**Kick-off: thin wing servo**

Builders of model gliders and fast electric models want ailerons and flaps driven from inside wings too thin for an ordinary servo. We will make a digital radio-control servo that lies flat in the wing and works a pushrod through the skin. Plan for 20,000 a year.

**Fit**
- The pocket between the skins is 9.5 mm deep. Only the horn may pass through the skin.
- The wing tray takes three M2 screws, driven square to the skin: two 33.2 mm apart, and one on the centre line 31.5 mm behind them. The two front posts leave 30 mm between them.
- The tray is 42 mm wide and 42 mm long, without the horn. The horn and its screw may stand 7 mm ahead of the case.
- The output shaft carries the common 25-tooth, 4 mm micro spline, so that pilots can change horns.
- The pushrod is 1 mm wire, set 17.5 mm from the axis. Pilots also want shorter settings.
- The receiver has three square pins at 2.54 mm pitch and supplies 4.8 to 8.4 V.

**Performance at 7.4 V**
- 0.22 N m at stall, and 60 degrees in 0.08 s unloaded.
- 60 degrees of travel each way.
- A lasting pull of 4 N in the pushrod.
- No more than 1.5 degrees of play at the horn, because loose surfaces flutter.
- A jammed surface must not break anything.

**Mass and surroundings**
- 14 g at most, without the lead.
- -10 to 60 °C inside a closed wing.

**Our shop**
We are a plastics and small-metal moulder. Our finest gear hob is module 0.3, and our mouldings do not hold bores within 0.02 mm of their place.

# The design

**What 9.5 mm of wing allows**

The pocket depth rules everything. I set the case at 8.5 mm thick, 27 mm wide and 32 mm long. With the arm upright at stall, the pushrod pulls 0.22 / 0.0175 = 13 N, and 18 N in a hole at 12.1 mm. At 60 degrees its lever halves and both forces double. The lasting 4 N asks for 0.07 N m, about a third of stall.

The usual small iron-cored motors are 10 mm or more across and do not fit. A coreless 7 x 16 mm motor does. Wound for 26,000 rpm free at 7.4 V, it would give 1.8 mN m at stall with 0.7 A. I order it with fewer turns of thicker wire, for 30,400 rpm. The stall torque grows in step, to 1.8 x 30,400 / 26,000 = 2.1 mN m at 0.96 A, but the firmware holds the current to 0.82 A and so the torque to 1.8 mN m.

The shafts could stand across the thickness, as in an ordinary servo laid on its face. The wheels and their gaps take 8.2 mm, though, and two 2 mm bearings bring that to 12.2 mm. So all shafts lie parallel to the skin at mid-thickness, with the gears in front and the motor behind.

**Five meshes on two pins**

I expect five greased meshes to pass 56% of the torque. The ratio must then be 0.22 / (0.0018 x 0.56) = 218. The broad walls limit the intermediate wheels to about 6.5 mm. At module 0.3 such a wheel has some 20 teeth, and five meshes of 20 : 9 give only 54 : 1. At module 0.2 it has 31 teeth. Four meshes of 31 : 9 still give only 141 : 1, so I use five.

The teeth are 9:31, 10:31, 11:30 and 10:31 at module 0.2, then 9:22 at module 0.3 where the force is greatest. The total is 221 : 1.

Strung out in a row, these axes span 21 mm. With the motor, the output wheel and two 1 mm walls that fills all 30 mm between the tray posts. I fold the train onto two fixed pins, with two compound gears turning on each. Motor and output are then 12.75 mm apart.

The result is 0.0018 x 221 x 0.56 = 0.22 N m and 30,400 x 6 / 220.7 = 826 degrees a second, or 0.073 s for 60 degrees, which leaves a tenth for drag and run-up. At 26,000 rpm it would be 0.085 s, and the 208 : 1 that reaches 0.08 s would give only 0.21 N m.

**Teeth, pins and bearings at stall**

The last mesh carries 0.22 / 0.0033 = 67 N tangentially, about 71 N along the line of action. Spread over 2.8 mm of face, on flank radii of 0.46 and 1.13 mm, that is a contact pressure near 1,700 MPa. Brass or plastic would not take it. Case-hardened steel takes about 1,500 MPa lastingly and more in a brief stall, but moulded steel is less dense, so the gears must be tried at stall. All gears are case-hardening steel 16MnCr5.

Our hob cannot cut module 0.2 or the output's fine spline, so each gear is metal-injection-moulded (feedstock MIM 8620, the nearest to 16MnCr5), the compound ones with wheel and pinion in one piece. The bores of the compound gears are reamed. The output gear's journals are ground.

Pin B takes both tooth forces of the fourth gear, about 100 N. If its seats hold it only at their middles, the bending moment is 170 N mm. That gives 1,000 MPa in a 1.2 mm pin and 1,700 MPa in a 1 mm pin, so pin B is 1.2 mm of hardened bearing steel, which yields near 1,800 MPa. Pin A is loaded less than half as much and stays at 1 mm.

The output runs in a 4 x 7 x 2 ball bearing at the front and a 2 x 4 x 2 bronze bush at the rear. The worst case is a stall at 60 degrees with the rod in the innermost hole. The rod then pulls 36 N, and with the tooth force the ball bearing carries about 91 N. Ratings for this size are around 100 N static, so it has less than a tenth in reserve there. A hole at 9.4 mm would bring 47 N and 105 N.

**Three shells instead of two halves**

A case split at mid-thickness would cut every bearing seat in two. I split it across the shafts instead, at 7 and 15.7 mm behind the front face, so each seat lies whole in one piece. The gear cover holds the ball bearing and the front ends of the pins. The middle case has a 1.5 mm deck for the bush, the rear ends of the pins and the motor's nose. The rear case closes over the motor and board.

All three are moulded in PA6-GF30. Pin B presses on its seat in the cover with about 66 / (1.2 x 2.2) = 25 MPa, which argues for the glass. Walls are 0.8 mm on the broad faces, eased to between 0.6 and 0.75 mm over the motor and the output wheel. Draft is 0.5 degrees. Side cores form the lug holes.

Because moulding does not place bores well enough, the seats are cored under size and reamed together, in one jig per shell. Four tongues with 0.06 mm play register the middle case in each neighbour. Four 1.2 x 20 screws clamp the stack and reach 5.1 mm into the rear case, where they form their own threads.

**Knowing and limiting the angle**

A hollow-rotor potentiometer sits on the output shaft behind the deck, turned by a flat. Sensing at the motor would miss the play of the train and lose the position at power-off.

The track covers 220 degrees. A lug behind the output wheel meets two ribs of the middle case at 90 degrees either way, before the track ends. At stall the lug presses with 0.222 / 0.00265 = 84 N on about 3 mm² of rib, or 28 MPa. Even warm and damp, PA6-GF30 breaks only above 60 MPa.

**Horn, board and wires**

The horn is moulded PA6 with three 1 mm holes at 12.1, 14.8 and 17.5 mm. It pushes onto the spline, and an M2 screw holds it.

The board is 12.3 x 15 x 0.8 mm and lies beside the motor. Its front corner is bonded in a slot of the middle case, and its rear half slides into grooves of the rear case. The potentiometer's legs are soldered straight to it. Two 0.5 mm wires loop behind the motor to their pads. The flat three-core lead leaves at the side through a moulded-on TPU grommet, whose inner flange takes a pull, and ends in a bought three-way plug. No wire crosses a moving joint.

**Building and opening it**

1. Lay the cover face down. Press in the ball bearing and both pins.
2. Add the output gear, then gears four to one, picked to suit the two shells and greased.
3. Press the bush into the middle case and the middle case onto the pins. Try the train for free running.
4. Bond the pinion to the motor shaft, which keeps any press force out of the motor. Bond the motor in from the rear.
5. Fit the potentiometer and board, and solder them, the motor wires and the lead.
6. Slide on the rear case, drive the screws, and add label and horn.

A pilot can change the horn with one screw. The rear case comes off with four, once the label across its seam is peeled back. The gears are harder to reach, because the pins are pressed into both shells.

**Check against the brief**

- Pocket depth 9.5 mm: met, 8.6 mm with the label.
- Between the posts 30 mm: met, 27 mm.
- Tray 42 x 42 mm: met, 38 mm over the lugs and 37.5 mm from the case screws' heads, which stand out 0.2 mm, to the rear lug. The lead leaves at the side, with 5.9 mm to turn in.
- Ahead of the case 7 mm: met, 6.0 mm to the top of the horn screw.
- Tray screws, spline, pushrod settings and plug: met, with 2.4 mm lug holes 33.2 mm apart and 34.7 - 3.2 = 31.5 mm behind, 25 teeth 3.9 mm across, rod holes at 12.1 to 17.5 mm and contacts at 2.54 mm. But the 1 mm holes have no play on 1 mm wire and may need easing with a drill, so the horn must be tried on the wire and its core pins thickened if it binds.
- Stall torque 0.22 N m: to be tested; the sum gives 0.22. It depends on tooth friction, and poor grease could bring it to about 0.16 N m.
- 60 degrees in 0.08 s: to be tested. It takes 750 x 220.7 / 6 = 27,600 rpm, and a tenth more for drag and run-up, so the motor is wound for 30,400 rpm free. The sum gives 0.073 x 1.1 = 0.080 s, with nothing to spare, and the swing must be timed.
- Travel 60 degrees each way: met, with stops at 90. At the ends a hole at 9.4 mm would sink to 9.4 / 2 = 4.7 mm above the axis, level with the skin, and a rod set there would need a slot in the skin. Only the horn may pass there, so the innermost hole is the one at 12.1 mm, which stays 12.1 / 2 = 6.05 mm up. With the case midway in the pocket, that leaves 6.05 - 0.5 - 4.75 = 0.8 mm for the skin under the wire, so the skin's thickness must be checked.
- Lasting 4 N: missed if held without a break at 60 °C. The winding takes about (0.26 A)² x 7.7 ohm = 0.5 W, more than it can shed there. The firmware caps the duty at what the winding does shed, a figure still to be measured. That is no lasting pull, and a thicker motor needs a thicker case, so I ask the buyer: how long must 4 N be held at 60 °C?
- Play 1.5 degrees: to be tested. Tooth backlash gives 0.5 degrees, and bores and bearings bring my estimate to 1.1. Seats at the far end of their tolerance could take it past 1.5, so the gears are picked by tooth thickness to suit each pair of reamed shells.
- Jammed surface: to be tested. Unchecked, the motor would give 0.0021 x 221 x 0.56 = 0.26 N m, and 0.30 N m at 8.4 V. The firmware therefore reads its current at a shunt on the board and holds it to 0.82 A, which is at most 0.22 N m on any supply if the train passes 56%. At 61% it would be 0.24 N m, with about 100 N on the ball bearing, and the current limit would have to come down. At 0.22 N m and full travel, with the innermost hole, the rod pulls 36 N and the ball bearing carries about 91 N. That is less than a tenth under a rating I know only roughly, so the bearing maker's figure must be checked, and the torque measured at the horn. No current limit holds back the spinning rotor, so a jam at full speed strikes harder than a stall. That blow must be worked out from the rotor's inertia. After half a second at stall the firmware also lowers the current to what the winding sheds, or (0.82 A)² x 7.7 ohm = 5.2 W burns the winding. Cutting the drive would leave the surface loose in flight, and it could flutter.
- Mass 14 g: estimated at 11 to 12 g, to be weighed.
- Supply of 4.8 to 8.4 V and -10 to 60 °C: to be tested. At 8.4 V all stall forces would be a third higher without the current limit. At 4.8 V the motor draws only 4.8 / 7.7 = 0.62 A at stall, which gives about 0.17 N m. Cold grease drags more, so torque and swing must also be tried at -10 °C.
- 20,000 a year: suits moulded shells and gears. The reaming, the gauging and the picking of gears add handwork, whose time per servo is still to be worked out.

Two more trade-offs are mine. The case has no seals, and without a brake the servo holds only while powered.

The timing of the swing, the torque and play at the horn, the gears' strength at stall, the blow of a jam, the heat the winding sheds, the skin's thickness, the bearing's rating and the buyer's answer on 4 N hold up the release. The model that follows has no cure for the lasting 4 N. It also lacks the firmware, on which the current limit, the duty cap and the protection at a jam depend.

design.py (build123d, millimetres) builds the pieces and their assembly, and ends with product, the parts list, where each made piece names the folder of its shop programs. Its other words: bodies: what moves as one, the first standing still; joins: how the copies of a body hold; joints: a tree, each at 0 in the pose drawn; couples: gears, screws, belts and cables; cables: drawn only; order: each copy with the way it comes from, and how far; show: about six seconds of the product at work; stands: false if it is held, hung or bolted down; mounted: what a wall, door or bench holds; yearly: how many are made in a year; spec: the ratings, loads, sizes and flows of such a product; drives: what moves each axis; tools: tool points with their payload; tolerances: datums, sizes and fits that matter, by piece. Part 1 of 2:

FILE: design.py
"""Thin digital wing servo with metal gears: 27 x 32 x 8.5 mm, 0.22 N m, 0.08 s for 60 degrees at 7.4 V.

x runs across the case toward the output, y from the front face to the rear, z through the thickness.
The shells have their origin in the middle of the front face; round pieces are built about their own z, which points to the horn.
"""

import math

from build123d import *


# Case
WIDTH, LENGTH, THICK = 27, 32, 8.5
MID = THICK / 2  # height of all shafts
FRONT_SEAM, REAR_SEAM = 7, 15.7
CORNER_R, EDGE_R = 1.25, 0.3
WALL, END_WALL, FACE_WALL = 0.8, 1.0, 0.9  # broad faces, narrow sides, front and rear
DRAFT, RIB, ROOM_R, FLOOR_R = 0.5, 0.8, 0.4, 0.2
LEAD_IN, FLARE = 0.3, 0.12  # length and flare of the chamfer on each seat and shaft end; seats that are found blind take 45 degrees
DIMPLE_X, DIMPLE_Z, DIMPLE_D, DIMPLE_DEPTH, PIP_D = -3.9, -0.5, 1.4, 0.15, 1.0  # the pip is as wide as the cover's gate
LABEL_W, LABEL_L, LABEL_T, LABEL_Y = 23.2, 20.7, 0.1, 8.6

# Lugs, for M2 screws
LUG_SPAN, LUG_L, LUG_T, LUG_R, LUG_EDGE_R = 38, 6.6, 1.7, 1.2, 0.2
LUG_HOLE, LUG_PITCH, LUG_HOLE_Y = 2.4, 33.2, 3.2
LUG_HOLES = [(side * LUG_PITCH / 2, LUG_HOLE_Y) for side in (-1, 1)]
TAIL_LUG_W, TAIL_LUG_L, TAIL_LUG_TAPER = 10.4, 5.3, 8
TAIL_HOLE_Y = LENGTH + 2.7

# Case screws: thread-forming, from the front into the rear case
SCREW_D, SCREW_L, SCREW_HEAD_D, SCREW_HEAD_H = 1.2, 20, 2.3, 1.0
SCREW_INSET = 1.35
SCREW_X, SCREW_Z = WIDTH / 2 - SCREW_INSET, MID - SCREW_INSET
SCREW_SEAT, NOTCH_R, SCREW_TURN = 0.8, 1.3, 20
SCREW_HOLE, PILOT_D, PILOT_DEPTH = 1.3, 1.0, 6
BOSS_HALF, BOSS_R = 1.3, 0.7  # the corner bosses
TONGUE_W, TONGUE_T, TONGUE_PLAY = 1.1, 0.85, 0.06  # four tongues of the middle case register both shells
FRONT_TONGUE_L, REAR_TONGUE_L = 0.8, 1.2

# Gear train: module, pinion teeth, wheel teeth and wheel face of each mesh, from the motor on
MESHES = [(0.2, 9, 31, 0.6), (0.2, 10, 31, 0.7), (0.2, 11, 30, 0.8), (0.2, 10, 31, 1.7), (0.3, 9, 22, 2.8)]
# Module 0.2 is finer than the hob cuts, and so is the spline: each gear is moulded in steel as one piece
PRESSURE_ANGLE, TIP_CLEARANCE, ROOT_FILLET = 20, 0.25, 0.4  # degrees; in modules
SHIFTS = [0.35, 0.35, 0.35, 0.35, 0.3]  # pinions are shifted out, wheels in
TIPS = [(2.3, 6.44), (2.5, 6.46), (2.7, 6.28), (2.5, 6.46), (3.45, 6.96)]  # pinion and wheel: contact ratios of 1.3 to 1.4
BACKLASH = [0.04, 0.03, 0.03, 0.015, 0.015]  # off the wheels' teeth; with the play in the bores, 0.9 degrees at the horn
STEPS = [wheel / pinion for _, pinion, wheel, _ in MESHES]
CENTRES = [module * (pinion + wheel) / 2 for module, pinion, wheel, _ in MESHES]
RATIO = math.prod(STEPS)  # 221 : 1
OUTPUT_X = 7.5
PIN_B_X = OUTPUT_X - CENTRES[4]  # second and fourth gear
PIN_A_X = PIN_B_X - CENTRES[1]  # first and third gear
MOTOR_X = PIN_A_X - CENTRES[0]
PIN_A_D, PIN_B_D, PIN_L, PIN_Y = 1, 1.2, 11.8, FACE_WALL  # pin B takes both tooth forces of the fourth gear, 100 N at stall
PINS = [(PIN_A_X, PIN_A_D), (PIN_B_X, PIN_B_D)]
PIN_PRESS, BORE_PLAY = 0.01, 0.01  # the pins are stock sizes, tight in both shells; the play is in the gears' bores
PIN_BOSS_R, PIN_CHAMFER, BOSS_B_GAP = 1.4, 0.1, 0.8
LEVEL_GAP, END_PLAY, TIP_ROOM = 0.4, 0.06, 0.12  # between wheels, at each thrust face, round the tips

# The output runs in a ball bearing and a bronze bush: bore, outside, width
BEARING, BUSH, BUSH_CHAMFER = (4, 7, 2), (2, 4, 2), 0.1
BEARING_Y, SHAFT_HOLE, SEAT_SHOULDER = 1.0, 4.4, 0.28
BEARING_SEAT_D, BUSH_SEAT_D, BUSH_BOSS_R = BEARING[1] - 0.04, BUSH[1] - 0.03, 3.6
COLLAR_D, COLLAR_L = 4.6, 0.2
COVER_BOSS_Y = BEARING_Y + BEARING[2]

# Rear face of each wheel; the levels step forward from the deck to the output wheel
WHEEL_Y = [COVER_BOSS_Y + COLLAR_L + sum(face for *_, face in MESHES[k:]) + LEVEL_GAP * (4 - k) for k in range(5)]
# Front end of each compound gear: the first two bear on the gear ahead, the last two on the cover's posts; all run in grease
GEAR_FRONT_Y = [WHEEL_Y[2] + END_PLAY, WHEEL_Y[3] + END_PLAY, WHEEL_Y[4] + END_PLAY, COVER_BOSS_Y + COLLAR_L]
GEAR_BORES = [d + BORE_PLAY for _, d in 2 * PINS]
POST_A_Y, POST_B_Y = GEAR_FRONT_Y[2] - END_PLAY, GEAR_FRONT_Y[3] - END_PLAY
BOSS_A_Y, BOSS_B_Y = WHEEL_Y[0] + END_PLAY, WHEEL_Y[1] + END_PLAY
DECK_Y, DECK_T, BUSH_Y = 11.7, 1.5, 10.65
DECK_REAR, BUSH_REAR = DECK_Y + DECK_T, BUSH_Y + BUSH[2]
SEAT_A_FLOOR = PIN_Y + PIN_L + 0.1  # pin B's seat runs through the deck

# Output gear, with a 4 mm micro servo spline of 25 teeth
SPLINE_TEETH, SPLINE_D, SPLINE_ROOT_D, SPLINE_END_Y, SPLINE_START_Y = 25, 3.9, 3.45, -3.6, 0.6
TAIL_D, TAIL_END_Y, TAIL_FLAT, FLAT_Y = 2.6, 15.5, 0.7, 12.9
SHAFT_PLAY = 0.1  # endways: the collar bears on the ball bearing, the tail's shoulder on the bush
FRONT_JOURNAL_D, REAR_JOURNAL_D = BEARING[0] - 0.005, BUSH[0] - 0.01  # both slide in
STOP_LUG_R, STOP_LUG_L, STOP_LUG_T = 3.15, 4, 0.8  # it meets a rib after 90 degrees either way
STOP_RIB_R, STOP_RIB_W = 2.15, 2.8
THREAD_D, THREAD_PITCH, THREAD_DEPTH, TAP_DRILL_DEPTH = 2, 0.4, 4, 5.2  # M2

# Horn
HORN_ANGLE, TRAVEL = 3.5, 60
HUB_D, HUB_Y, HORN_FACE_Y = 6.9, -0.5, -5
ARM_T, ARM_REACH, ARM_TIP_D, HORN_EDGE_R = 1.8, 19.6, 4.2, 0.3
ROD_HOLE, ROD_FIRST, ROD_PITCH, ROD_HOLES = 1, 12.1, 2.7, 3  # a hole further in would sink to the skin at full travel
ROD_LAST = ROD_FIRST + ROD_PITCH * (ROD_HOLES - 1)
HEAD_RECESS_D, HEAD_RECESS = 4.4, 0.6
HORN_HOLE, SPLINE_PRESS, SPLINE_LEAD_IN, HORN_DRAFT = 2.2, 0.03, 0.45, 1  # a finger pushes it onto the spline
HORN_SCREW_L, HORN_HEAD_D, HORN_HEAD_H = 4, 4, 1.6  # ISO 7045 M2

# Coreless motor: the stock 7 x 16 frame, ordered with a 7.4 V winding, a flatted shaft and solder tags
MOTOR_D, MOTOR_L, MOTOR_SHAFT_D, MOTOR_SHAFT_L, MOTOR_FLAT = 7, 16, 0.8, 3.5, 0.3
MOTOR_NOSE_D, MOTOR_NOSE_L, MOTOR_CAP = 2.5, 0.8, 0.4
MOTOR_TAGS, MOTOR_STOP_GAP = [(-1.6, 1.9), (1.6, 1.2)], 5
MOTOR_RPM, MOTOR_STALL, EFFICIENCY = 30400, 0.0018, 0.56  # free speed at 7.4 V; N m at the firmware's limit of 0.82 A; five greased meshes at a friction of 0.15
MOTOR_REAR = DECK_REAR + MOTOR_L
MOTOR_PINION_L, MOTOR_PINION_Y, PINION_PLAY = 1.8, 11.6, 0.02  # it slips onto the flat and is bonded, so nothing presses through the motor
CRADLE_L, CRADLE_H, MOTOR_END_PLAY = MOTOR_L / 2, 4.4, 0.3
SEAT_PLAY, NOSE_PLAY = 0.05, 0.01  # the can has room for its adhesive, the nose is the pilot

# Potentiometer with a hollow rotor
POT_D, POT_T, POT_ROTOR_D, POT_TAB_L, POT_TAB_W = 6.4, 2.5, 3.2, 5.4, 2.4
ROTOR_FLAT, POT_PLAY = TAIL_FLAT - 0.02, 0.2  # the rotor is tight on the shaft's flat; the body centres on it before its adhesive sets
ROTOR_FLOAT = 0.15  # each way, more than the shaft's end play, so that no thrust reaches the track
POT_LEG_X, POT_LEG_L, POT_LEG_W, POT_LEG_T = (-4.8, -3.6, -2.4), 2.3, 0.5, 0.2

# Board: its front corner is bonded in a slot of the middle case, and its rear half lies in two grooves of the rear case
BOARD_X, BOARD_Y, BOARD_W, BOARD_L, BOARD_T = -0.1, 15.8, 12.3, 15, 0.8
BOARD_NOTCH_W, BOARD_NOTCH_L, BOARD_R = 0.9, 5.8, 0.5
HOLDER_LAP, SHELF_LAP, HOLDER_PLAY = 1.4, 4.2, 0.05  # over and under the board
RAIL_Y, RAIL_T, RAIL_LAP, GROOVE_PLAY, FUNNEL, FUNNEL_L = 22, 0.9, 0.6, 0.1, 0.5, 1.2

# Lead, grommet and plug
LEAD_D, LEAD_WEB, WIRE_D, LEAD_Y = 1.1, 0.6, 0.5, 18
BOARD_TOP = -LEAD_D / 2  # from mid-thickness: the lead lies flat on its pads
BOARD_MIDDLE, BOARD_Z = BOARD_X + BOARD_W / 2, BOARD_TOP - BOARD_T / 2
# The grommet is moulded onto the lead and bonds to it; its neck is wedged in the rear case's slot and its inner flange takes a pull
GROMMET_W, GROMMET_H, GROMMET_WEDGE, GROMMET_SQUEEZE = 2 * (LEAD_Y - REAR_SEAM), 2.6, 3, 0.35
FLANGE_W, FLANGE_H, FLANGE_T, BOOT_W, BOOT_L, BOOT_TAPER = 6.6, 3.1, 0.8, 5.2, 1.6, 12
PLUG_L, PLUG_W, PLUG_T, PLUG_PITCH = 14, 7.9, 2.6, 2.54  # JR servo plug
PLUG_CELL, PLUG_WAYS = 1.6, (-PLUG_PITCH, 0, PLUG_PITCH)
PLUG_X, PLUG_Y, PLUG_ANGLE = 68, 9.3, -25
LEAD_WAY = [(11.6, LEAD_Y, MID, 0), (14.5, LEAD_Y, MID, 0), (22, 17.9, 3.8, 0), (34, 18.1, 3.5, 0), (50.5, 15.8, 2.6, -16), (60, 12.7, 1.7, -22)]  # x, y, z, heading

# Solder pads, from the board's corner
LEAD_PADS = [(8.7, 1.05 + 1.4 * k) for k in range(3)]  # ground, plus, signal
POT_PADS = [(OUTPUT_X + x - BOARD_X, 1.5) for x in POT_LEG_X]  # 3.3 V, wiper, ground
MOTOR_PADS = [(4.9, 13.7), (4.9, 10.7)]

UP = (Align.CENTER, Align.CENTER, Align.MIN)
DOWN = (Align.CENTER, Align.CENTER, Align.MAX)
SLOPE = math.tan(math.radians(DRAFT))
DRILL_POINT = math.tan(math.radians(90 - 118 / 2))  # its length for each millimetre of radius
SCREW_PLACES = [(sx * SCREW_X, sz * SCREW_Z) for sx in (-1, 1) for sz in (1, -1)]


def depth(y):
    """The plane across the case at y; its normal points to the front."""
    return Plane.XZ.offset(-y)


def polar(r, degrees):
    return r * math.cos(math.radians(degrees)), r * math.sin(math.radians(degrees))


def gear_outline(module, teeth, shift, tip_r, root_r, thinning=0.0):
    """Involute teeth with filleted roots, the first on +x."""
    pressure = math.radians(PRESSURE_ANGLE)
    pitch_r = module * teeth / 2
    base_r = pitch_r * math.cos(pressure)
    foot_r = max(base_r, root_r + 1.2 * ROOT_FILLET * module)
    thickness = module * (math.pi / 2 + 2 * shift * math.tan(pressure)) - thinning

    def involute(r):
        angle = math.acos(min(base_r / r, 1))
        return math.tan(angle) - angle

    def half(r):
        return math.degrees(thickness / (2 * pitch_r) + involute(pitch_r) - involute(r))

    step = 360 / teeth
    flank = [foot_r + (tip_r - foot_r) * share for share in (0, 0.1, 0.25, 0.45, 0.7, 1)]
    with BuildSketch(mode=Mode.PRIVATE) as outline:
        with BuildLine():
            for k in range(teeth):
                at = k * step
                for side in (-1, 1):
                    Spline(*[polar(r, at + side * half(r)) for r in flank])
                    Line(*[polar(r, at + side * half(foot_r)) for r in (root_r, foot_r)])
                ThreePointArc(polar(tip_r, at - half(tip_r)), polar(tip_r, at), polar(tip_r, at + half(tip_r)))
                ThreePointArc(*[polar(root_r, at + turn) for turn in (half(foot_r), step / 2, step - half(foot_r))])
        make_face()
        fillet([v for v in outline.vertices() if math.hypot(v.X, v.Y) < root_r + 0.01], ROOT_FILLET * module)
    return outline.sketch


def pinion_tip_r(mesh):
    return TIPS[mesh][0] / 2


def wheel_tip_r(mesh):
    return TIPS[mesh][1] / 2


def pinion_outline(mesh):
    module, teeth, _, _ = MESHES[mesh]
    root_r = CENTRES[mesh] - wheel_tip_r(mesh) - TIP_CLEARANCE * module
    return gear_outline(module, teeth, SHIFTS[mesh], pinion_tip_r(mesh), root_r)


def wheel_outline(mesh):
    module, _, teeth, _ = MESHES[mesh]
    root_r = CENTRES[mesh] - pinion_tip_r(mesh) - TIP_CLEARANCE * module
    return gear_outline(module, teeth, -SHIFTS[mesh], wheel_tip_r(mesh), root_r, BACKLASH[mesh])


def spline_outline(play=0.0):
    step = 360 / SPLINE_TEETH
    tooth = [(SPLINE_ROOT_D, -0.37), (SPLINE_D, -0.13), (SPLINE_D, 0.13), (SPLINE_ROOT_D, 0.37)]  # diameter, share of a pitch
    with BuildSketch(mode=Mode.PRIVATE) as outline:
        Polygon(*[polar((d + play) / 2, (k + share) * step) for k in range(SPLINE_TEETH) for d, share in tooth], align=None)
    return outline.sketch


def tapered(outline, wide_y, narrow_y, angle=DRAFT, end_r=0.0):
    """The outline drawn out along y, with the mould's draft on all its sides; end_r rounds the narrow end."""
    solids = []
    for face in outline.faces():
        with BuildPart(mode=Mode.PRIVATE) as part:
            with BuildSketch(depth(wide_y)):
                add(face)
            extrude(amount=wide_y - narrow_y)
            sides = part.faces() - part.faces().filter_by(Axis.Y)
            draft(sides, Plane((0, wide_y, 0), z_dir=(0, narrow_y - wide_y, 0)), angle)
            if end_r:
                fillet(part.faces().sort_by(Axis.Y)[-1 if narrow_y > wide_y else 0].edges(), end_r)
        solids += part.solids()
    return solids


def case_outline(inset=0.0):
    with BuildSketch(mode=Mode.PRIVATE) as outline:
        RectangleRounded(WIDTH - 2 * inset, THICK - 2 * inset, CORNER_R - inset)
    return outline.sketch


def room_outline(inset=0.0, tongue_ribs=False):
    """The hollow of a shell, between its four corner bosses."""
    with BuildSketch(mode=Mode.PRIVATE) as outline:
        Rectangle(WIDTH - 2 * (END_WALL + inset), THICK - 2 * (WALL + inset))
        with Locations(*SCREW_PLACES):
            RectangleRounded(2 * BOSS_HALF, 2 * BOSS_HALF, BOSS_R, mode=Mode.SUBTRACT)
        if tongue_ribs:
            with Locations(*[(sx * (SCREW_X - BOSS_HALF), sz * (MID - WALL)) for sx in (-1, 1) for sz in (-1, 1)]):
                Rectangle(2 * (TONGUE_W + TONGUE_PLAY), 2 * (TONGUE_T + TONGUE_PLAY), mode=Mode.SUBTRACT)
        fillet([v for v in outline.vertices() if abs(v.X) > WIDTH / 2 - END_WALL - inset - 0.01 or abs(v.Y) > MID - WALL - inset - 0.01], ROOM_R)
    return outline.sketch


def notch_outline():
    """The four corner recesses for the screw heads."""
    with BuildSketch(mode=Mode.PRIVATE) as outline:
        with Locations(*[(x + math.copysign(NOTCH_R, x), z + math.copysign(NOTCH_R, z)) for x, z in SCREW_PLACES]):
            RectangleRounded(4 * NOTCH_R, 4 * NOTCH_R, NOTCH_R)
    return outline.sketch


def slot_outline():
    """The grommet's slot in the rear case."""
    with BuildSketch(mode=Mode.PRIVATE) as outline:
        with Locations((WIDTH / 2, 0)):
            Rectangle(2 * (END_WALL + FLANGE_T), GROMMET_H - GROMMET_SQUEEZE)
    return outline.sketch


def lug_plate(plan, thick_y, thin_y):
    """A lug of that plan at mid-thickness, drafted along y, with rounded edges."""
    with BuildSketch(mode=Mode.PRIVATE) as section:
        Rectangle(2 * LUG_SPAN, LUG_T + SLOPE * abs(thick_y - thin_y))
    with BuildPart(mode=Mode.PRIVATE) as part:
        extrude(plan, amount=LUG_T, both=True)
        add(tapered(section.sketch, thick_y, thin_y), mode=Mode.INTERSECT)
        broad = part.faces().sort_by(Axis.Z)
        fillet(broad[0].edges() + broad[-1].edges(), LUG_EDGE_R)
    return part.part


def bore(x, d, mouth_y, floor_y, flare=0.0, under=0.0, z=0.0):
    """The shape of a round seat along y, chamfered at its mouth; as cored it is so much under size."""
    with BuildPart(mode=Mode.PRIVATE) as part:
        with Locations(Plane((x, mouth_y, z), x_dir=(1, 0, 0), z_dir=(0, floor_y - mouth_y, 0))):
            Cylinder((d - under) / 2, abs(floor_y - mouth_y), align=UP)
            if flare:
                Cone(d / 2 + flare, (d - under) / 2, LEAD_IN * (1 + under / 2 / flare), align=UP)
    return part.part


def funnel(x, z, width, height, mouth_y, length, flare):
    """The lead-in of a slot of that width and height, flared all round at its mouth."""
    with BuildPart(mode=Mode.PRIVATE) as part:
        for y, more in ((mouth_y, 2 * flare), (mouth_y + length, 0)):
            with BuildSketch(depth(y)):
                with Locations((x, z)):
                    Rectangle(width + more, height + more)
        loft()
    return part.part


def make_gear_cover(under=0.0):
    """With its seats under size, it is the moulding before they are reamed."""
    passage_r = BEARING_SEAT_D / 2 + FLARE
    with BuildSketch() as lugs:
        Rectangle(LUG_SPAN, LUG_L, align=(Align.CENTER, Align.MIN))
        fillet(lugs.vertices(), LUG_R)
    with BuildSketch() as pads:  # behind the screw heads
        with Locations(*SCREW_PLACES):
            Circle(NOTCH_R + RIB)
        add(case_outline(WALL / 2), mode=Mode.INTERSECT)
    with BuildSketch() as bosses:  # round the bearing and pin B, with a rib to pin A
        with Locations((PIN_B_X - PIN_B_D / 2, 0)):
            Rectangle(WIDTH, THICK, align=(Align.MIN, Align.CENTER))
        with Locations((PIN_A_X, 0)):
            Rectangle(CENTRES[1], RIB, align=(Align.MIN, Align.CENTER))
        add(case_outline(WALL / 2), mode=Mode.INTERSECT)
    with BuildSketch() as brace:  # ties pin A's post to both broad walls
        with Locations((PIN_A_X, 0)):
            Rectangle(RIB, THICK - WALL)
    with BuildSketch() as post_a:
        with Locations((PIN_A_X, 0)):
            Circle(PIN_BOSS_R)
    with BuildSketch() as post_b:  # keeps the last pinion off the bearing
        with Locations((PIN_B_X, 0)):
            Circle(PIN_BOSS_R)
    with BuildPart() as cover:
        add(tapered(case_outline(), FRONT_SEAM, 0, end_r=EDGE_R))
        add(lug_plate(lugs.sketch, LUG_L, 0))
        add(tapered(room_outline(), FRONT_SEAM, FACE_WALL, end_r=FLOOR_R), mode=Mode.SUBTRACT)
        add(tapered(pads.sketch, FACE_WALL, SCREW_SEAT + RIB))
        add(tapered(bosses.sketch, FACE_WALL, COVER_BOSS_Y))
        add(tapered(brace.sketch, FACE_WALL, POST_A_Y - LEVEL_GAP))
        add(tapered(post_a.sketch, FACE_WALL, POST_A_Y))
        add(tapered(post_b.sketch, FACE_WALL, POST_B_Y))
        add(tapered(notch_outline(), 0, SCREW_SEAT), mode=Mode.SUBTRACT)
        with Locations(depth(COVER_BOSS_Y) * Pos(OUTPUT_X, 0)):  # the broad walls are eased for the bearing and the output wheel
            way = FRONT_SEAM - COVER_BOSS_Y
            Cone(passage_r + SLOPE * way, passage_r, way, align=DOWN, mode=Mode.SUBTRACT)
        add(bore(OUTPUT_X, BEARING_SEAT_D, COVER_BOSS_Y, BEARING_Y, FLARE, under), mode=Mode.SUBTRACT)
        with Locations(depth(BEARING_Y) * Pos(OUTPUT_X, 0)):  # only the outer ring bears
            shoulder_r = BEARING_SEAT_D / 2 - SEAT_SHOULDER
            Cone(shoulder_r, SHAFT_HOLE / 2, (shoulder_r - SHAFT_HOLE / 2) * DRILL_POINT, align=UP, mode=Mode.SUBTRACT)
        add(bore(OUTPUT_X, SHAFT_HOLE, BEARING_Y, 0), mode=Mode.SUBTRACT)
        for (x, d), mouth_y in zip(PINS, (POST_A_Y, POST_B_Y)):
            add(bore(x, d - PIN_PRESS, mouth_y, PIN_Y, FLARE, under), mode=Mode.SUBTRACT)
        with BuildSketch(depth(0)):
            with Locations(*SCREW_PLACES):
                Circle(SCREW_HOLE / 2)
        extrude(amount=-FRONT_SEAM, mode=Mode.SUBTRACT)
        with BuildSketch(depth(0)):
            with Locations((DIMPLE_X, DIMPLE_Z)):
                Circle(DIMPLE_D / 2)
                Circle(PIP_D / 2, mode=Mode.SUBTRACT)
        extrude(amount=-DIMPLE_DEPTH, mode=Mode.SUBTRACT)
        with Locations(*LUG_HOLES):
            Cylinder(LUG_HOLE / 2, THICK, mode=Mode.SUBTRACT)
    return cover.part


def make_middle_case(under=0.0):
    """With its seats under size, it is the moulding before they are reamed."""
    cradle_y, front_inset = DECK_REAR + CRADLE_L, SLOPE * (REAR_SEAM - FRONT_SEAM)
    pocket_play = POT_PLAY + 2 * SLOPE * (REAR_SEAM - DECK_REAR)
    slot_h = BOARD_T + 2 * (HOLDER_PLAY + SLOPE * (cradle_y - BOARD_Y))  # at its mouth
    with BuildSketch() as tongues:
        with Locations(*[(sx * (SCREW_X - BOSS_HALF - TONGUE_PLAY - TONGUE_W / 2), sz * (MID - WALL - TONGUE_PLAY - TONGUE_T / 2)) for sx in (-1, 1) for sz in (-1, 1)]):
            RectangleRounded(TONGUE_W, TONGUE_T, ROOM_R)
    with BuildSketch() as boss_a:
        with Locations((PIN_A_X, 0)):
            Circle(PIN_BOSS_R)
    with BuildSketch() as boss_b:  # open toward the first wheel, square to the pin's load
        with Locations((PIN_B_X, 0)):
            Circle(PIN_BOSS_R)
            Rectangle(PIN_BOSS_R, BOSS_B_GAP, align=(Align.MAX, Align.CENTER), mode=Mode.SUBTRACT)
        with Locations((PIN_A_X, 0)):
            Circle(wheel_tip_r(0) + TIP_ROOM, mode=Mode.SUBTRACT)
    with BuildSketch() as bush_boss:
        with Locations((OUTPUT_X, 0)):
            Circle(BUSH_BOSS_R)
            Rectangle(BUSH_BOSS_R, THICK - WALL, align=(Align.MIN, Align.CENTER))
    with BuildSketch() as stops:  # two ribs on the broad walls that the output gear's lug meets
        with Locations((OUTPUT_X - STOP_LUG_T / 2, 0)):
            Rectangle(STOP_RIB_W, THICK - WALL, align=(Align.MAX, Align.CENTER))
        with Locations((OUTPUT_X, 0)):
            Circle(STOP_RIB_R, mode=Mode.SUBTRACT)  # the bush and the wheels pass
        with Locations((PIN_B_X, 0)):
            Circle(wheel_tip_r(1) + TIP_ROOM, mode=Mode.SUBTRACT)
    with BuildSketch() as sleeves:  # round the motor and the potentiometer
        with Locations((MOTOR_X, 0)):
            Circle(MOTOR_D / 2 + RIB + SEAT_PLAY)
        with Locations((OUTPUT_X, 0)):
            Circle((POT_D + POT_PLAY) / 2 + RIB)
            Rectangle(BUSH_BOSS_R, THICK, align=(Align.MIN, Align.CENTER))
            Rectangle(POT_TAB_L + POT_PLAY / 2 + RIB, POT_TAB_W + POT_PLAY + 2 * RIB, align=(Align.MAX, Align.CENTER))
        add(case_outline(WALL / 2), mode=Mode.INTERSECT)
    with BuildSketch() as cradle:  # two cheeks carry the sleeve on to the middle of the motor
        with Locations((MOTOR_X, 0)):
            Circle(MOTOR_D / 2 + RIB)
            Circle((MOTOR_D + SEAT_PLAY) / 2, mode=Mode.SUBTRACT)
            Rectangle(WIDTH, CRADLE_H, mode=Mode.INTERSECT)
        fillet(cradle.vertices().filter_by(lambda v: abs(v.Y) > CRADLE_H / 2 - 0.01), EDGE_R)
    with BuildSketch() as holder:  # beside the right cheek; its lower jaw is a shelf under the potentiometer's legs
        back_x, jaw_h = BOARD_X - HOLDER_PLAY - RIB - LEAD_IN, slot_h / 2 + RIB
        with Locations((back_x, BOARD_Z)):
            Rectangle(BOARD_X + HOLDER_LAP - back_x, 2 * jaw_h, align=(Align.MIN, Align.CENTER))
        with Locations((back_x, BOARD_Z - jaw_h)):
            Rectangle(BOARD_X + SHELF_LAP - back_x, RIB + (slot_h - BOARD_T) / 2 - HOLDER_PLAY, align=(Align.MIN, Align.MIN))
    with BuildSketch() as slot:
        with Locations((BOARD_MIDDLE, BOARD_Z)):
            Rectangle(BOARD_W + slot_h - BOARD_T, slot_h)
    with BuildPart() as case:
        add(tapered(case_outline(), REAR_SEAM, FRONT_SEAM))
        add(tapered(room_outline(front_inset, tongue_ribs=True), FRONT_SEAM, DECK_Y), mode=Mode.SUBTRACT)
        add(funnel(0, 0, 2 * OUTPUT_X, THICK - 2 * (WALL + front_inset + SLOPE), FRONT_SEAM, LEAD_IN, LEAD_IN / 2), mode=Mode.SUBTRACT)  # the wheels enter here
        add(tapered(room_outline(tongue_ribs=True), REAR_SEAM, DECK_REAR), mode=Mode.SUBTRACT)
        add(tapered(tongues.sketch, FRONT_SEAM, FRONT_SEAM - FRONT_TONGUE_L, end_r=EDGE_R))
        add(tapered(tongues.sketch, REAR_SEAM, REAR_SEAM + REAR_TONGUE_L, end_r=EDGE_R))
        add(tapered(boss_a.sketch, DECK_Y, BOSS_A_Y))
        add(tapered(boss_b.sketch, DECK_Y, BOSS_B_Y))
        add(tapered(bush_boss.sketch, DECK_Y, BUSH_Y))
        add(tapered(stops.sketch, DECK_Y, FRONT_SEAM))
        add(tapered(sleeves.sketch, DECK_REAR, REAR_SEAM))
        add(tapered(holder.sketch, DECK_REAR, cradle_y))
        add(tapered(pot_outline(pocket_play).moved(Pos(OUTPUT_X, 0)), REAR_SEAM, DECK_REAR), mode=Mode.SUBTRACT)
        add(bore(OUTPUT_X, POT_D + POT_PLAY, REAR_SEAM, REAR_SEAM - LEAD_IN, FLARE), mode=Mode.SUBTRACT)
        add(bore(MOTOR_X, MOTOR_D + SEAT_PLAY, REAR_SEAM, DECK_REAR), mode=Mode.SUBTRACT)
        add(tapered(cradle.sketch, REAR_SEAM, cradle_y))
        add(bore(MOTOR_X, MOTOR_D + SEAT_PLAY, cradle_y, cradle_y - LEAD_IN, LEAD_IN), mode=Mode.SUBTRACT)
        add(tapered(slot.sketch, cradle_y, BOARD_Y), mode=Mode.SUBTRACT)
        add(funnel(BOARD_MIDDLE, BOARD_Z, BOARD_W, BOARD_T, cradle_y, -FUNNEL_L, HOLDER_PLAY + LEAD_IN), mode=Mode.SUBTRACT)
        add(bore(MOTOR_X, MOTOR_NOSE_D + NOSE_PLAY, DECK_REAR, DECK_Y, FLARE, under), mode=Mode.SUBTRACT)
        add(bore(OUTPUT_X, BUSH_SEAT_D, BUSH_Y, BUSH_REAR, FLARE, under), mode=Mode.SUBTRACT)
        add(bore(OUTPUT_X, BUSH_SEAT_D - 2 * SEAT_SHOULDER, BUSH_REAR, DECK_REAR), mode=Mode.SUBTRACT)
        add(bore(PIN_A_X, PIN_A_D - PIN_PRESS, BOSS_A_Y, SEAT_A_FLOOR, LEAD_IN, under), mode=Mode.SUBTRACT)
        add(bore(PIN_B_X, PIN_B_D - PIN_PRESS, BOSS_B_Y, DECK_REAR, LEAD_IN, under), mode=Mode.SUBTRACT)
        for x, z in SCREW_PLACES:
            add(bore(x, SCREW_HOLE, FRONT_SEAM, REAR_SEAM, z=z), mode=Mode.SUBTRACT)
    return case.part


def board_rails():
    """Two grooves for the board, with funnels at their mouths."""
    groove_w, groove_h = BOARD_W + 2 * GROOVE_PLAY, BOARD_T + 2 * GROOVE_PLAY
    with BuildSketch(mode=Mode.PRIVATE) as section:
        with Locations((BOARD_X + RAIL_LAP, BOARD_Z)):
            Rectangle(RAIL_LAP + GROOVE_PLAY + RAIL_T, groove_h + 2 * RAIL_T, align=(Align.MAX, Align.CENTER))
        with Locations((BOARD_X - GROOVE_PLAY, BOARD_Z)):
            Rectangle(RAIL_T, MID, align=(Align.MAX, Align.MAX))
        with Locations((BOARD_X + BOARD_W - RAIL_LAP, BOARD_Z)):
            Rectangle(RAIL_LAP + END_WALL, groove_h + 2 * RAIL_T, align=(Align.MIN, Align.CENTER))
        with Locations((BOARD_MIDDLE, BOARD_Z)):
            Rectangle(groove_w, groove_h, mode=Mode.SUBTRACT)
        add(case_outline(WALL / 2), mode=Mode.INTERSECT)
    with BuildPart(mode=Mode.PRIVATE) as rails:
        add(tapered(section.sketch, LENGTH - FACE_WALL, RAIL_Y))
        add(funnel(BOARD_MIDDLE, BOARD_Z, groove_w, groove_h, RAIL_Y, FUNNEL_L, FUNNEL), mode=Mode.SUBTRACT)
    return rails.part


def make_rear_case():
    floor_y = LENGTH - FACE_WALL
    with BuildSketch() as lug:
        with Locations((0, floor_y)):
            Trapezoid(TAIL_LUG_W, FACE_WALL + TAIL_LUG_L, 90 - TAIL_LUG_TAPER, align=(Align.CENTER, Align.MIN))
        fillet(lug.vertices().group_by(Axis.Y)[-1], LUG_R)
    with BuildSketch() as motor_stops:
        with Locations((MOTOR_X, 0)):
            Rectangle(RIB, THICK - WALL)
            Rectangle(RIB, MOTOR_STOP_GAP, mode=Mode.SUBTRACT)
    with BuildSketch() as relief:  # the broad walls are eased over the motor
        with Locations((MOTOR_X, 0)):
            Circle((MOTOR_D + SEAT_PLAY) / 2 + SLOPE * (MOTOR_REAR - REAR_SEAM))
    with BuildPart() as case:
        add(tapered(case_outline(), REAR_SEAM, LENGTH, end_r=EDGE_R))
        add(lug_plate(lug.sketch, floor_y, LENGTH + TAIL_LUG_L))
        add(tapered(room_outline(), REAR_SEAM, floor_y, end_r=FLOOR_R), mode=Mode.SUBTRACT)
        add(funnel(BOARD_MIDDLE, BOARD_Z, BOARD_W - FUNNEL, BOARD_T + 2 * GROOVE_PLAY, REAR_SEAM, FUNNEL_L, FUNNEL), mode=Mode.SUBTRACT)  # over the corner boss
        add(board_rails())
        add(tapered(motor_stops.sketch, floor_y, MOTOR_REAR + MOTOR_END_PLAY))
        add(tapered(relief.sketch, REAR_SEAM, MOTOR_REAR + MOTOR_END_PLAY), mode=Mode.SUBTRACT)
        add(tapered(slot_outline(), REAR_SEAM, REAR_SEAM + GROMMET_W, GROMMET_WEDGE), mode=Mode.SUBTRACT)
        for x, z in SCREW_PLACES:
            add(bore(x, PILOT_D, REAR_SEAM, REAR_SEAM + PILOT_DEPTH, (SCREW_HOLE - PILOT_D) / 2, z=z), mode=Mode.SUBTRACT)
        with Locations((0, TAIL_HOLE_Y)):
            Cylinder(LUG_HOLE / 2, THICK, mode=Mode.SUBTRACT)
    return case.part


def make_label():
    with BuildPart() as label:
        with BuildSketch():
            Rectangle(LABEL_W, LABEL_L)
        extrude(amount=LABEL_T)
    return label.part


def make_horn():
    """Its origin is the rear face of the hub; the arm points to +y."""
    top = HUB_Y - HORN_FACE_Y
    tip_y = ARM_REACH - ARM_TIP_D / 2
    lean = math.degrees(math.asin((HUB_D - ARM_TIP_D) / 2 / tip_y))
    with BuildPart() as horn:
        with BuildSketch(Plane.XY.offset(top - ARM_T)):
            with BuildLine():
                (x0, y0), (x1, y1) = polar(HUB_D / 2, lean), polar(ARM_TIP_D / 2, lean)
                ThreePointArc((-x0, y0), (0, -HUB_D / 2), (x0, y0))
                Line((x0, y0), (x1, tip_y + y1))
                ThreePointArc((x1, tip_y + y1), (0, ARM_REACH), (-x1, tip_y + y1))
                Line((-x1, tip_y + y1), (-x0, y0))
            make_face()
        extrude(amount=ARM_T, taper=HORN_DRAFT)
        fillet(horn.faces().sort_by(Axis.Z)[-1].edges(), HORN_EDGE_R)
        Cone(HUB_D / 2 - (top - ARM_T) * math.tan(math.radians(HORN_DRAFT)), HUB_D / 2, top - ARM_T, align=UP)
        extrude(spline_outline(-SPLINE_PRESS), amount=HUB_Y - SPLINE_END_Y, mode=Mode.SUBTRACT)
        Cone(SPLINE_D / 2 + FLARE, SPLINE_D / 2 + FLARE - SPLINE_LEAD_IN, SPLINE_LEAD_IN, align=UP, mode=Mode.SUBTRACT)
        with Locations((0, 0, top)):
            CounterBoreHole(HORN_HOLE / 2, HEAD_RECESS_D / 2, HEAD_RECESS)
            with Locations(*[(0, ROD_FIRST + k * ROD_PITCH) for k in range(ROD_HOLES)]):
                Hole(ROD_HOLE / 2)
    return horn.part


def compound_gear(k, under):
    """The wheel of mesh k, standing on z = 0, and on it the pinion of the next mesh; as moulded, its bore is so much under size."""
    high, bore_r = WHEEL_Y[k] - GEAR_FRONT_Y[k], (GEAR_BORES[k] - under) / 2
    with BuildPart(mode=Mode.PRIVATE) as gear:
        extrude(wheel_outline(k), amount=MESHES[k][3])
        extrude(pinion_outline(k + 1), amount=high)
        Cylinder(bore_r, high, align=UP, mode=Mode.SUBTRACT)
        with Locations((0, 0, high)):  # the pinion goes onto the pin first
            Cone(bore_r, GEAR_BORES[k] / 2 + FLARE, LEAD_IN * (1 + under / 2 / FLARE), align=DOWN, mode=Mode.SUBTRACT)
    return gear.part


def make_first_gear(under=0.0):
    return compound_gear(0, under)


def make_second_gear(under=0.0):
    return compound_gear(1, under)


def make_third_gear(under=0.0):
    return compound_gear(2, under)


def make_fourth_gear(under=0.0):
    return compound_gear(3, under)


def flatted_outline(d, flat):
    """A round with a flat on +x, that far from its centre."""
    with BuildSketch(mode=Mode.PRIVATE) as outline:
        Circle(d / 2)
        with Locations((flat, 0)):
            Rectangle(d, d, align=(Align.MIN, Align.CENTER), mode=Mode.SUBTRACT)
    return outline.sketch


def pinion_bore_outline(under=0.0):
    return flatted_outline(MOTOR_SHAFT_D + PINION_PLAY - under, MOTOR_FLAT + (PINION_PLAY - under) / 2)


def make_motor_pinion(under=0.0):
    with BuildPart() as pinion:
        extrude(pinion_outline(0), amount=MOTOR_PINION_L)
        extrude(pinion_bore_outline(under), amount=MOTOR_PINION_L, mode=Mode.SUBTRACT)
        Cone(MOTOR_SHAFT_D / 2 + FLARE, MOTOR_FLAT - FLARE / 2, LEAD_IN + FLARE / 2, align=UP, mode=Mode.SUBTRACT)
    return pinion.part


def make_output_gear(stock=0.0):
    """Its origin is the wheel's rear face; the stop lug and the flat point to +x. With stock on the journals it is the blank, which has no hole."""
    z = lambda y: WHEEL_Y[4] - y
    journal_r, tail_l = FRONT_JOURNAL_D / 2 + stock, -z(BUSH_Y - SHAFT_PLAY)
    with BuildPart() as gear:
        extrude(spline_outline(), amount=z(SPLINE_END_Y))
        end_r = SPLINE_D / 2 - LEAD_IN
        Cone(end_r + z(SPLINE_END_Y), end_r, z(SPLINE_END_Y), align=UP, mode=Mode.INTERSECT)  # chamfers the spline's end
        extrude(wheel_outline(4), amount=MESHES[4][3])
        Cylinder(COLLAR_D / 2, z(COVER_BOSS_Y), align=UP)
        Cylinder(journal_r, z(SPLINE_START_Y + LEAD_IN), align=UP)
        with Locations((0, 0, z(SPLINE_START_Y))):  # leads into the ball bearing
            Cone(journal_r, FRONT_JOURNAL_D / 2 - FLARE, LEAD_IN, align=DOWN)
        Cone(TAIL_D / 2 - SLOPE * tail_l, TAIL_D / 2, tail_l, align=DOWN)
        Cylinder(REAR_JOURNAL_D / 2 + stock, -z(TAIL_END_Y), align=DOWN)
        chamfer(gear.faces().sort_by(Axis.Z)[0].edges(), LEAD_IN + stock)
        with BuildSketch():
            Rectangle(STOP_LUG_R, STOP_LUG_T, align=(Align.MIN, Align.CENTER))
        extrude(amount=-STOP_LUG_L, taper=DRAFT)
        with Locations((TAIL_FLAT, 0, z(FLAT_Y))):  # turns the potentiometer
            Box(TAIL_D, TAIL_D, TAIL_END_Y - FLAT_Y, align=(Align.MIN, Align.CENTER, Align.MAX), mode=Mode.SUBTRACT)
        if not stock:
            with Locations((0, 0, z(SPLINE_END_Y))):
                Hole(THREAD_D / 2, THREAD_DEPTH)
                Hole((THREAD_D - THREAD_PITCH) / 2, TAP_DRILL_DEPTH)
    return gear.part


def lead_outline():
    """The section of the flat lead: three cores and the webs between them."""
    with BuildSketch(mode=Mode.PRIVATE) as outline:
        with GridLocations(LEAD_D, 0, 3, 1):
            Circle(LEAD_D / 2)
        Rectangle(2 * LEAD_D, LEAD_WEB)
    return outline.sketch


def make_lead_grommet():
    """Its origin is in the middle of the wall; the lead runs along x."""
    with BuildPart() as grommet:
        with BuildSketch(Plane.YZ):
            Trapezoid(GROMMET_H, GROMMET_W, 90 - GROMMET_WEDGE, rotation=-90)
        extrude(amount=END_WALL / 2, both=True)
        with BuildSketch(Plane.YZ.offset(-END_WALL / 2)):
            RectangleRounded(FLANGE_W, FLANGE_H, EDGE_R)
        extrude(amount=-FLANGE_T)
        with BuildSketch(Plane.YZ.offset(END_WALL / 2)):  # the boot eases the lead's bend
            RectangleRounded(BOOT_W, FLANGE_H, RIB)
        extrude(amount=BOOT_L, taper=BOOT_TAPER)
        with BuildSketch(Plane.YZ):
            add(lead_outline())
        extrude(amount=END_WALL + BOOT_L, both=True, mode=Mode.SUBTRACT)
    return grommet.part


def make_board():
    with BuildPart() as board:
        with BuildSketch() as outline:
            Rectangle(BOARD_W, BOARD_L, align=(Align.MIN, Align.MIN))
            with Locations((BOARD_W, 0)):  # clears the grommet
                Rectangle(BOARD_NOTCH_W, BOARD_NOTCH_L, align=(Align.MAX, Align.MIN), mode=Mode.SUBTRACT)
            fillet([v for v in outline.vertices() if v.X < BOARD_W or v.Y > BOARD_NOTCH_L], BOARD_R)
        extrude(amount=BOARD_T)
    return board.part


# Bought parts


def make_motor_can():
    with BuildPart() as can:
        Cylinder(MOTOR_D / 2, MOTOR_L, align=DOWN)
        fillet(can.edges().group_by(Axis.Z)[-1], MOTOR_CAP)
        Cylinder(MOTOR_NOSE_D / 2, MOTOR_NOSE_L, align=UP)
        with Locations((0, 0, -MOTOR_L)):
            Cylinder(MOTOR_D / 2 - 0.5, MOTOR_CAP, align=UP, mode=Mode.SUBTRACT)  # the brush cap lies inside the rim
            with Locations(*MOTOR_TAGS):
                Cylinder(WIRE_D / 2 + 0.15, MOTOR_CAP, align=UP)
        with Locations((0, 0, MOTOR_NOSE_L)):
            Hole(MOTOR_SHAFT_D / 2 + 0.005, MOTOR_L - 1.5)
    return can.part


def make_motor_shaft():
    with BuildPart() as shaft:
        with Locations((0, 0, MOTOR_SHAFT_L)):
            Cylinder(MOTOR_SHAFT_D / 2, MOTOR_SHAFT_L + MOTOR_L - 3, align=DOWN)
        chamfer(shaft.edges().group_by(Axis.Z)[-1], PIN_CHAMFER / 2)
        with Locations((MOTOR_FLAT, 0, DECK_REAR - MOTOR_PINION_Y + LEAD_IN / 2)):
            Box(MOTOR_SHAFT_D, MOTOR_SHAFT_D, MOTOR_SHAFT_L, align=(Align.MIN, Align.CENTER, Align.MIN), mode=Mode.SUBTRACT)
    return shaft.part


def pot_outline(play=0.0):
    with BuildSketch(mode=Mode.PRIVATE) as outline:
        Circle((POT_D + play) / 2)
        Rectangle(POT_TAB_L + play / 2, POT_TAB_W + play, align=(Align.MAX, Align.CENTER))
    return outline.sketch


def make_potentiometer_body():
    with BuildPart() as body:
        extrude(pot_outline(), amount=-POT_T)
        Cylinder(POT_ROTOR_D / 2 + 0.03, POT_T, align=DOWN, mode=Mode.SUBTRACT)
        with Locations(*[(x, BOARD_TOP, -POT_T) for x in POT_LEG_X]):
            Box(POT_LEG_W, POT_LEG_T, POT_LEG_L, align=(Align.CENTER, Align.MIN, Align.MAX))
    return body.part


def make_potentiometer_rotor():
    with BuildPart() as rotor:
        with Locations((0, 0, -ROTOR_FLOAT)):
            Cylinder(POT_ROTOR_D / 2, POT_T - 2 * ROTOR_FLOAT, align=DOWN)
        extrude(flatted_outline(BUSH[0], ROTOR_FLAT), amount=-POT_T, mode=Mode.SUBTRACT)
    return rotor.part


def bearing_ring(outer):
    """One ring of the ball bearing, standing on z = 0."""
    inside, outside, width = BEARING
    split = inside + 0.22 * (outside - inside)
    with BuildPart(mode=Mode.PRIVATE) as ring:
        Cylinder((outside if outer else split) / 2, width, align=UP)
        chamfer(ring.edges().filter_by(GeomType.CIRCLE), 0.1 if outer else 0.02)
        Cylinder((split + 0.005 if outer else inside) / 2, width, align=UP, mode=Mode.SUBTRACT)
        if outer:
            with Locations((0, 0, 0), (0, 0, width)):
                Cylinder((outside - 0.22 * (outside - inside)) / 2, 0.3, mode=Mode.SUBTRACT)
    return ring.part


def make_front_bearing_outer_ring():
    return bearing_ring(outer=True)


def make_front_bearing_inner_ring():
    return bearing_ring(outer=False)


def make_rear_bush():
    inside, outside, length = BUSH
    with BuildPart() as bush:
        Cylinder(outside / 2, length, align=UP)
        Cylinder(inside / 2, length, align=UP, mode=Mode.SUBTRACT)
        chamfer(bush.edges().filter_by(GeomType.CIRCLE), BUSH_CHAMFER)
    return bush.part


def gear_pin(d):
    with BuildPart(mode=Mode.PRIVATE) as pin:
        Cylinder(d / 2, PIN_L, align=DOWN)
        chamfer(pin.edges().filter_by(GeomType.CIRCLE), PIN_CHAMFER)
    return pin.part


def make_gear_pin_a():
    return gear_pin(PIN_A_D)


def make_gear_pin_b():
    return gear_pin(PIN_B_D)


def pan_head_screw(d, length, head_d, head_h, rim_h, point):
    """Cross-recessed, with a domed head that stands on z = 0; point is the radius and length of its tip."""
    with BuildPart(mode=Mode.PRIVATE) as screw:
        with BuildSketch(Plane.XZ):
            with BuildLine():
                Polyline((0, head_h), (0, -length), (point[0], -length), (d / 2, point[1] - length), (d / 2, 0), (head_d / 2, 0), (head_d / 2, rim_h))
                TangentArc((0, head_h), (head_d / 2, rim_h), tangent=(1, 0))
            make_face()
        revolve(axis=Axis.Z)
        with BuildSketch(Plane.XZ, Plane.YZ):
            with Locations((0, head_h)):
                Polygon((-0.32 * head_d, 0), (-0.1 * head_d, -0.75 * head_h), (0.1 * head_d, -0.75 * head_h), (0.32 * head_d, 0), align=None)
        extrude(amount=0.07 * head_d, both=True, mode=Mode.SUBTRACT)
    return screw.part


def make_case_screw():
    return pan_head_screw(SCREW_D, SCREW_L, SCREW_HEAD_D, SCREW_HEAD_H, 0.65, (0.1, 0.95))


def make_horn_screw():
    return pan_head_screw(THREAD_D, HORN_SCREW_L, HORN_HEAD_D, HORN_HEAD_H, 0.7, (0.75, 0.25))


def make_plug_housing():
    """It lies on z = 0; the lead enters at x = 0."""
    with BuildPart() as housing:
        Box(PLUG_L, PLUG_W, PLUG_T, align=(Align.MIN, Align.CENTER, Align.MIN))
        chamfer(housing.edges().filter_by(Axis.X).group_by(Axis.Z)[0], 0.5)  # keys it in the receiver
        with Locations(*[(0, y, PLUG_T / 2) for y in PLUG_WAYS]):
            Box(PLUG_L - 1, PLUG_CELL, PLUG_CELL, align=(Align.MIN, Align.CENTER, Align.CENTER), mode=Mode.SUBTRACT)
            Box(2 * PLUG_L, 1, 1, mode=Mode.SUBTRACT)
            with Locations((PLUG_L / 2, 0, 0)):  # windows of the latches
                Box(2.5, PLUG_CELL, PLUG_T, align=UP, mode=Mode.SUBTRACT)
    return housing.part


def make_plug_contact():
    with BuildPart() as contact:
        Box(PLUG_L - 3, PLUG_CELL, PLUG_CELL, align=(Align.MIN, Align.CENTER, Align.CENTER))
        with Locations((PLUG_L - 3, 0, 0)):
            Box(PLUG_L, 0.64, 0.64, mode=Mode.SUBTRACT)  # for the receiver's square pin
    return contact.part


def on_shaft(x, y, turn=0.0, z=0.0):
    """Places a round piece with its own z toward the horn."""
    return Pos(x, y, MID + z) * Rot(90, 0, 0) * Rot(0, 0, turn)


def gear_turns():
    """How far the motor pinion and each gear stand turned, so that their teeth mesh with the output's."""
    turns, places = [HORN_ANGLE], [OUTPUT_X, PIN_B_X, PIN_A_X, PIN_B_X, PIN_A_X, MOTOR_X]
    for (_, pinion, wheel, _), here, there in zip(reversed(MESHES), places, places[1:]):
        toward = 0 if there > here else 180
        turns.append(toward + 180 + (180 - wheel * (turns[-1] - toward)) % 360 / pinion)
    return turns[::-1]

TURNS = gear_turns()
SHELL = Pos(0, 0, MID)
PLUG = Pos(PLUG_X, PLUG_Y, 0) * Rot(0, 0, PLUG_ANGLE)

if __name__ == "__main__":
    screw, contact = make_case_screw(), make_plug_contact()
    assembly = Compound(children=[
        SHELL * make_middle_case(),  # Middle case-1
        SHELL * make_gear_cover(),  # Gear cover-1
        SHELL * make_rear_case(),  # Rear case-1
        *[on_shaft(x, SCREW_SEAT, SCREW_TURN, z) * screw for x, z in SCREW_PLACES],  # Case screw
        Pos(0, LABEL_Y + LABEL_L / 2, THICK) * make_label(),  # Label-1
        on_shaft(MOTOR_X, DECK_REAR) * make_motor_can(),  # Motor can-1
        on_shaft(MOTOR_X, DECK_REAR, TURNS[0]) * make_motor_shaft(),  # Motor shaft-1
        on_shaft(MOTOR_X, MOTOR_PINION_Y, TURNS[0]) * make_motor_pinion(),  # Motor pinion-1
        on_shaft(PIN_A_X, PIN_Y) * make_gear_pin_a(),  # Gear pin A-1
        on_shaft(PIN_B_X, PIN_Y) * make_gear_pin_b(),  # Gear pin B-1
        on_shaft(PIN_A_X, WHEEL_Y[0], TURNS[1]) * make_first_gear(),  # First gear-1
        on_shaft(PIN_B_X, WHEEL_Y[1], TURNS[2]) * make_second_gear(),  # Second gear-1
        on_shaft(PIN_A_X, WHEEL_Y[2], TURNS[3]) * make_third_gear(),  # Third gear-1
        on_shaft(PIN_B_X, WHEEL_Y[3], TURNS[4]) * make_fourth_gear(),  # Fourth gear-1
        on_shaft(OUTPUT_X, WHEEL_Y[4], HORN_ANGLE) * make_output_gear(),  # Output gear-1
        on_shaft(OUTPUT_X, COVER_BOSS_Y) * make_front_bearing_outer_ring(),  # Front bearing outer ring-1
        on_shaft(OUTPUT_X, COVER_BOSS_Y) * make_front_bearing_inner_ring(),  # Front bearing inner ring-1
        on_shaft(OUTPUT_X, BUSH_REAR) * make_rear_bush(),  # Rear bush-1
        on_shaft(OUTPUT_X, DECK_REAR) * make_potentiometer_body(),  # Potentiometer body-1
        on_shaft(OUTPUT_X, DECK_REAR, HORN_ANGLE) * make_potentiometer_rotor(),  # Potentiometer rotor-1
        on_shaft(OUTPUT_X, HUB_Y, HORN_ANGLE) * make_horn(),  # Horn-1
        on_shaft(OUTPUT_X, HORN_FACE_Y + HEAD_RECESS, SCREW_TURN) * make_horn_screw(),  # Horn screw, thread lock-1
        Pos(BOARD_X, BOARD_Y, MID + BOARD_TOP - BOARD_T) * make_board(),  # Board-1
        Pos((WIDTH - END_WALL) / 2, LEAD_Y, MID) * make_lead_grommet(),  # Lead grommet-1
        PLUG * make_plug_housing(),  # Plug housing-1
        *[PLUG * Pos(2, y, PLUG_T / 2) * contact for y in PLUG_WAYS],  # Plug contact
    ])


def pad(place, d):
    """Where a wire of that diameter lies on a solder pad."""
    return [BOARD_X + place[0], BOARD_Y + place[1], MID + BOARD_TOP + d / 2]


def lead_core(k, colour):
    """Core k of the flat lead: from its pad through the grommet, along the bow, to its contact in the plug."""
    side = (k - 1) * LEAD_D
    way = [["case", pad(LEAD_PADS[k], LEAD_D), [1, 0, 0]]]
    for x, y, z, heading in LEAD_WAY:
        dx, dy = polar(side, heading + 90)
        way.append(["case", [x + dx, y + dy, z], [*polar(1, heading), 0]])
    way += [["case", list((PLUG * Pos(x, PLUG_WAYS[k], PLUG_T / 2)).position), [*polar(1, PLUG_ANGLE), 0]] for x in (-0.5, 2)]
    return {"d": LEAD_D, "finish": f"{colour} plastic", "through": way}


def motor_wire(k, colour, heading):
    """From a tag on the brush cap, behind the motor and well over the rail, to its pad."""
    x, z, bend_r = MOTOR_X + MOTOR_TAGS[k][0], MID + MOTOR_TAGS[k][1], 3.1 * WIRE_D
    return {"d": WIRE_D, "finish": f"{colour} plastic", "through": [
        ["case", [x, MOTOR_REAR, z], [0, 1, 0]],
        ["case", [x + bend_r, MOTOR_REAR + bend_r, z], [1, 0, 0]],
        ["case", pad(MOTOR_PADS[k], WIRE_D), [*polar(1, heading), 0]]]}


FRONT, REAR = [0, -1, 0], [0, 1, 0]
MOTOR = "coreless motor 7 x 16, shaft 0.8 with flat, 7.4 V, 30400 rpm, stall 2.1 mN m at 0.96 A"
POT = "servo potentiometer 6.4 mm, 5k linear, 220 deg, hollow rotor"
FRONT_BALLS = "ball bearing MR74, 4 x 7 x 2"
JR_PLUG = "JR servo plug, 3 way, 2.54 mm pitch, 3 A"
NYLON = "PA6-GF30"
GEAR_STEEL = "case-hardening steel 16MnCr5"
TRAIN = [("motor", MOTOR_X, "Motor pinion-1"), ("first gear", PIN_A_X, "First gear-1"), ("second gear", PIN_B_X, "Second gear-1"),
         ("third gear", PIN_A_X, "Third gear-1"), ("fourth gear", PIN_B_X, "Fourth gear-1"), ("output", OUTPUT_X, "Output gear-1")]
# Seats lie within 0.02 of their place from pin B's, and the four meshes with pin B run from 0.02 under to 0.05 over their centre distance;
# the motor's mesh, between two such seats, has the backlash for 0.04 under.
# A moulding doesn't hold that here: each shell's seats are cored under size and reamed together in one jig
SEAT_ZONE, BORE_BAND = 0.04, [-0.007, 0.01]
TIGHT_SEAT, PILOT_SEAT = {"size": [-0.01, 0], "position": SEAT_ZONE}, {"size": [0, 0.01], "position": SEAT_ZONE}
ROD_X, ROD_Z = polar(ROD_LAST, 90 + HORN_ANGLE)
STALL, SPEED = MOTOR_STALL * RATIO * EFFICIENCY, MOTOR_RPM * 6 / RATIO  # 0.22 N m and 826 degrees a second at the horn

product = {
    "name": "Thin wing RC servo",
    "yearly": 20000,
    "pieces": {
        "Gear cover": {"folder": "gear_cover", "material": NYLON, "finish": "#2c2c30 plastic"},
        "Middle case": {"folder": "middle_case", "material": NYLON, "finish": "#2c2c30 plastic"},
        "Rear case": {"folder": "rear_case", "material": NYLON, "finish": "#2c2c30 plastic"},
        "Label": {"folder": "label", "material": "PET", "finish": "white plastic"},
        "Horn": {"folder": "horn", "material": "PA6", "finish": "#e8e8e4 plastic"},
        "Motor pinion": {"folder": "motor_pinion", "material": GEAR_STEEL, "finish": "steel"},
        "First gear": {"folder": "first_gear", "material": GEAR_STEEL, "finish": "steel"},
        "Second gear": {"folder": "second_gear", "material": GEAR_STEEL, "finish": "steel"},
        "Third gear": {"folder": "third_gear", "material": GEAR_STEEL, "finish": "steel"},
        "Fourth gear": {"folder": "fourth_gear", "material": GEAR_STEEL, "finish": "steel"},
        "Output gear": {"folder": "output_gear", "material": GEAR_STEEL, "finish": "steel"},
        "Lead grommet": {"folder": "lead_grommet", "material": "TPU", "finish": "black rubber"},
        "Board": {"folder": "board", "material": "FR4", "finish": "green"},
        "Motor can": {"bought": MOTOR, "material": "steel, nickel plated", "finish": "nickel", "grams": 2.58},
        "Motor shaft": {"bought": MOTOR, "material": "stainless steel", "finish": "steel", "grams": 0.07},
        "Potentiometer body": {"bought": POT, "material": "PBT-GF30", "finish": "green plastic", "grams": 0.2},
        "Potentiometer rotor": {"bought": POT, "material": "acetal (POM)", "finish": "white plastic", "grams": 0.02},
        "Front bearing outer ring": {"bought": FRONT_BALLS, "material": "bearing steel 100Cr6", "finish": "steel", "grams": 0.16},
        "Front bearing inner ring": {"bought": FRONT_BALLS, "material": "bearing steel 100Cr6", "finish": "steel", "grams": 0.07},
        "Rear bush": {"bought": "sintered bronze bush 2 x 4 x 2", "material": "sintered bronze SINT-A50, oil-soaked", "finish": "bronze", "grams": 0.12},
        "Gear pin A": {"bought": "hardened pin 1 x 11.8, ground to 0/-0.003", "material": "bearing steel 100Cr6", "finish": "steel", "grams": 0.07},
        "Gear pin B": {"bought": "hardened pin 1.2 x 11.8, ground to 0/-0.003", "material": "bearing steel 100Cr6", "finish": "steel", "grams": 0.1},
        "Case screw": {"bought": "TAPPING 1.2x20", "finish": "nickel"},
        "Horn screw, thread lock": {"bought": "ISO7045 M2x4", "finish": "blackened steel"},
        "Plug housing": {"bought": JR_PLUG, "material": "PA6", "finish": "black plastic", "grams": 0.2},
        "Plug contact": {"bought": JR_PLUG, "material": "phosphor bronze", "finish": "gold", "grams": 0.06},
    },
    "bodies": {
        "case": ["Middle case-1"],
        "motor": ["Motor shaft-1", "Motor pinion-1"],
        **{name: [copy] for name, _, copy in TRAIN[1:5]},
        "output": ["Output gear-1", "Front bearing inner ring-1", "Potentiometer rotor-1", "Horn-1", "Horn screw, thread lock-1"],
    },
    "joins": [
        ["Motor pinion-1", "Motor shaft-1", "glue"],
        ["Motor can-1", "Middle case-1", "glue"],
        ["Potentiometer body-1", "Middle case-1", "glue"],
        ["Board-1", "Middle case-1", "glue"],
        ["Potentiometer body-1", "Board-1", "solder"],
        ["Front bearing outer ring-1", "Gear cover-1", "press"],
        ["Rear bush-1", "Middle case-1", "press"],
        *[[pin, shell, "press"] for pin in ("Gear pin A-1", "Gear pin B-1") for shell in ("Gear cover-1", "Middle case-1")],
        ["Horn-1", "Output gear-1", "press"],
        ["Label-1", "Rear case-1", "glue"],
        ["Label-1", "Middle case-1", "glue"],
    ],
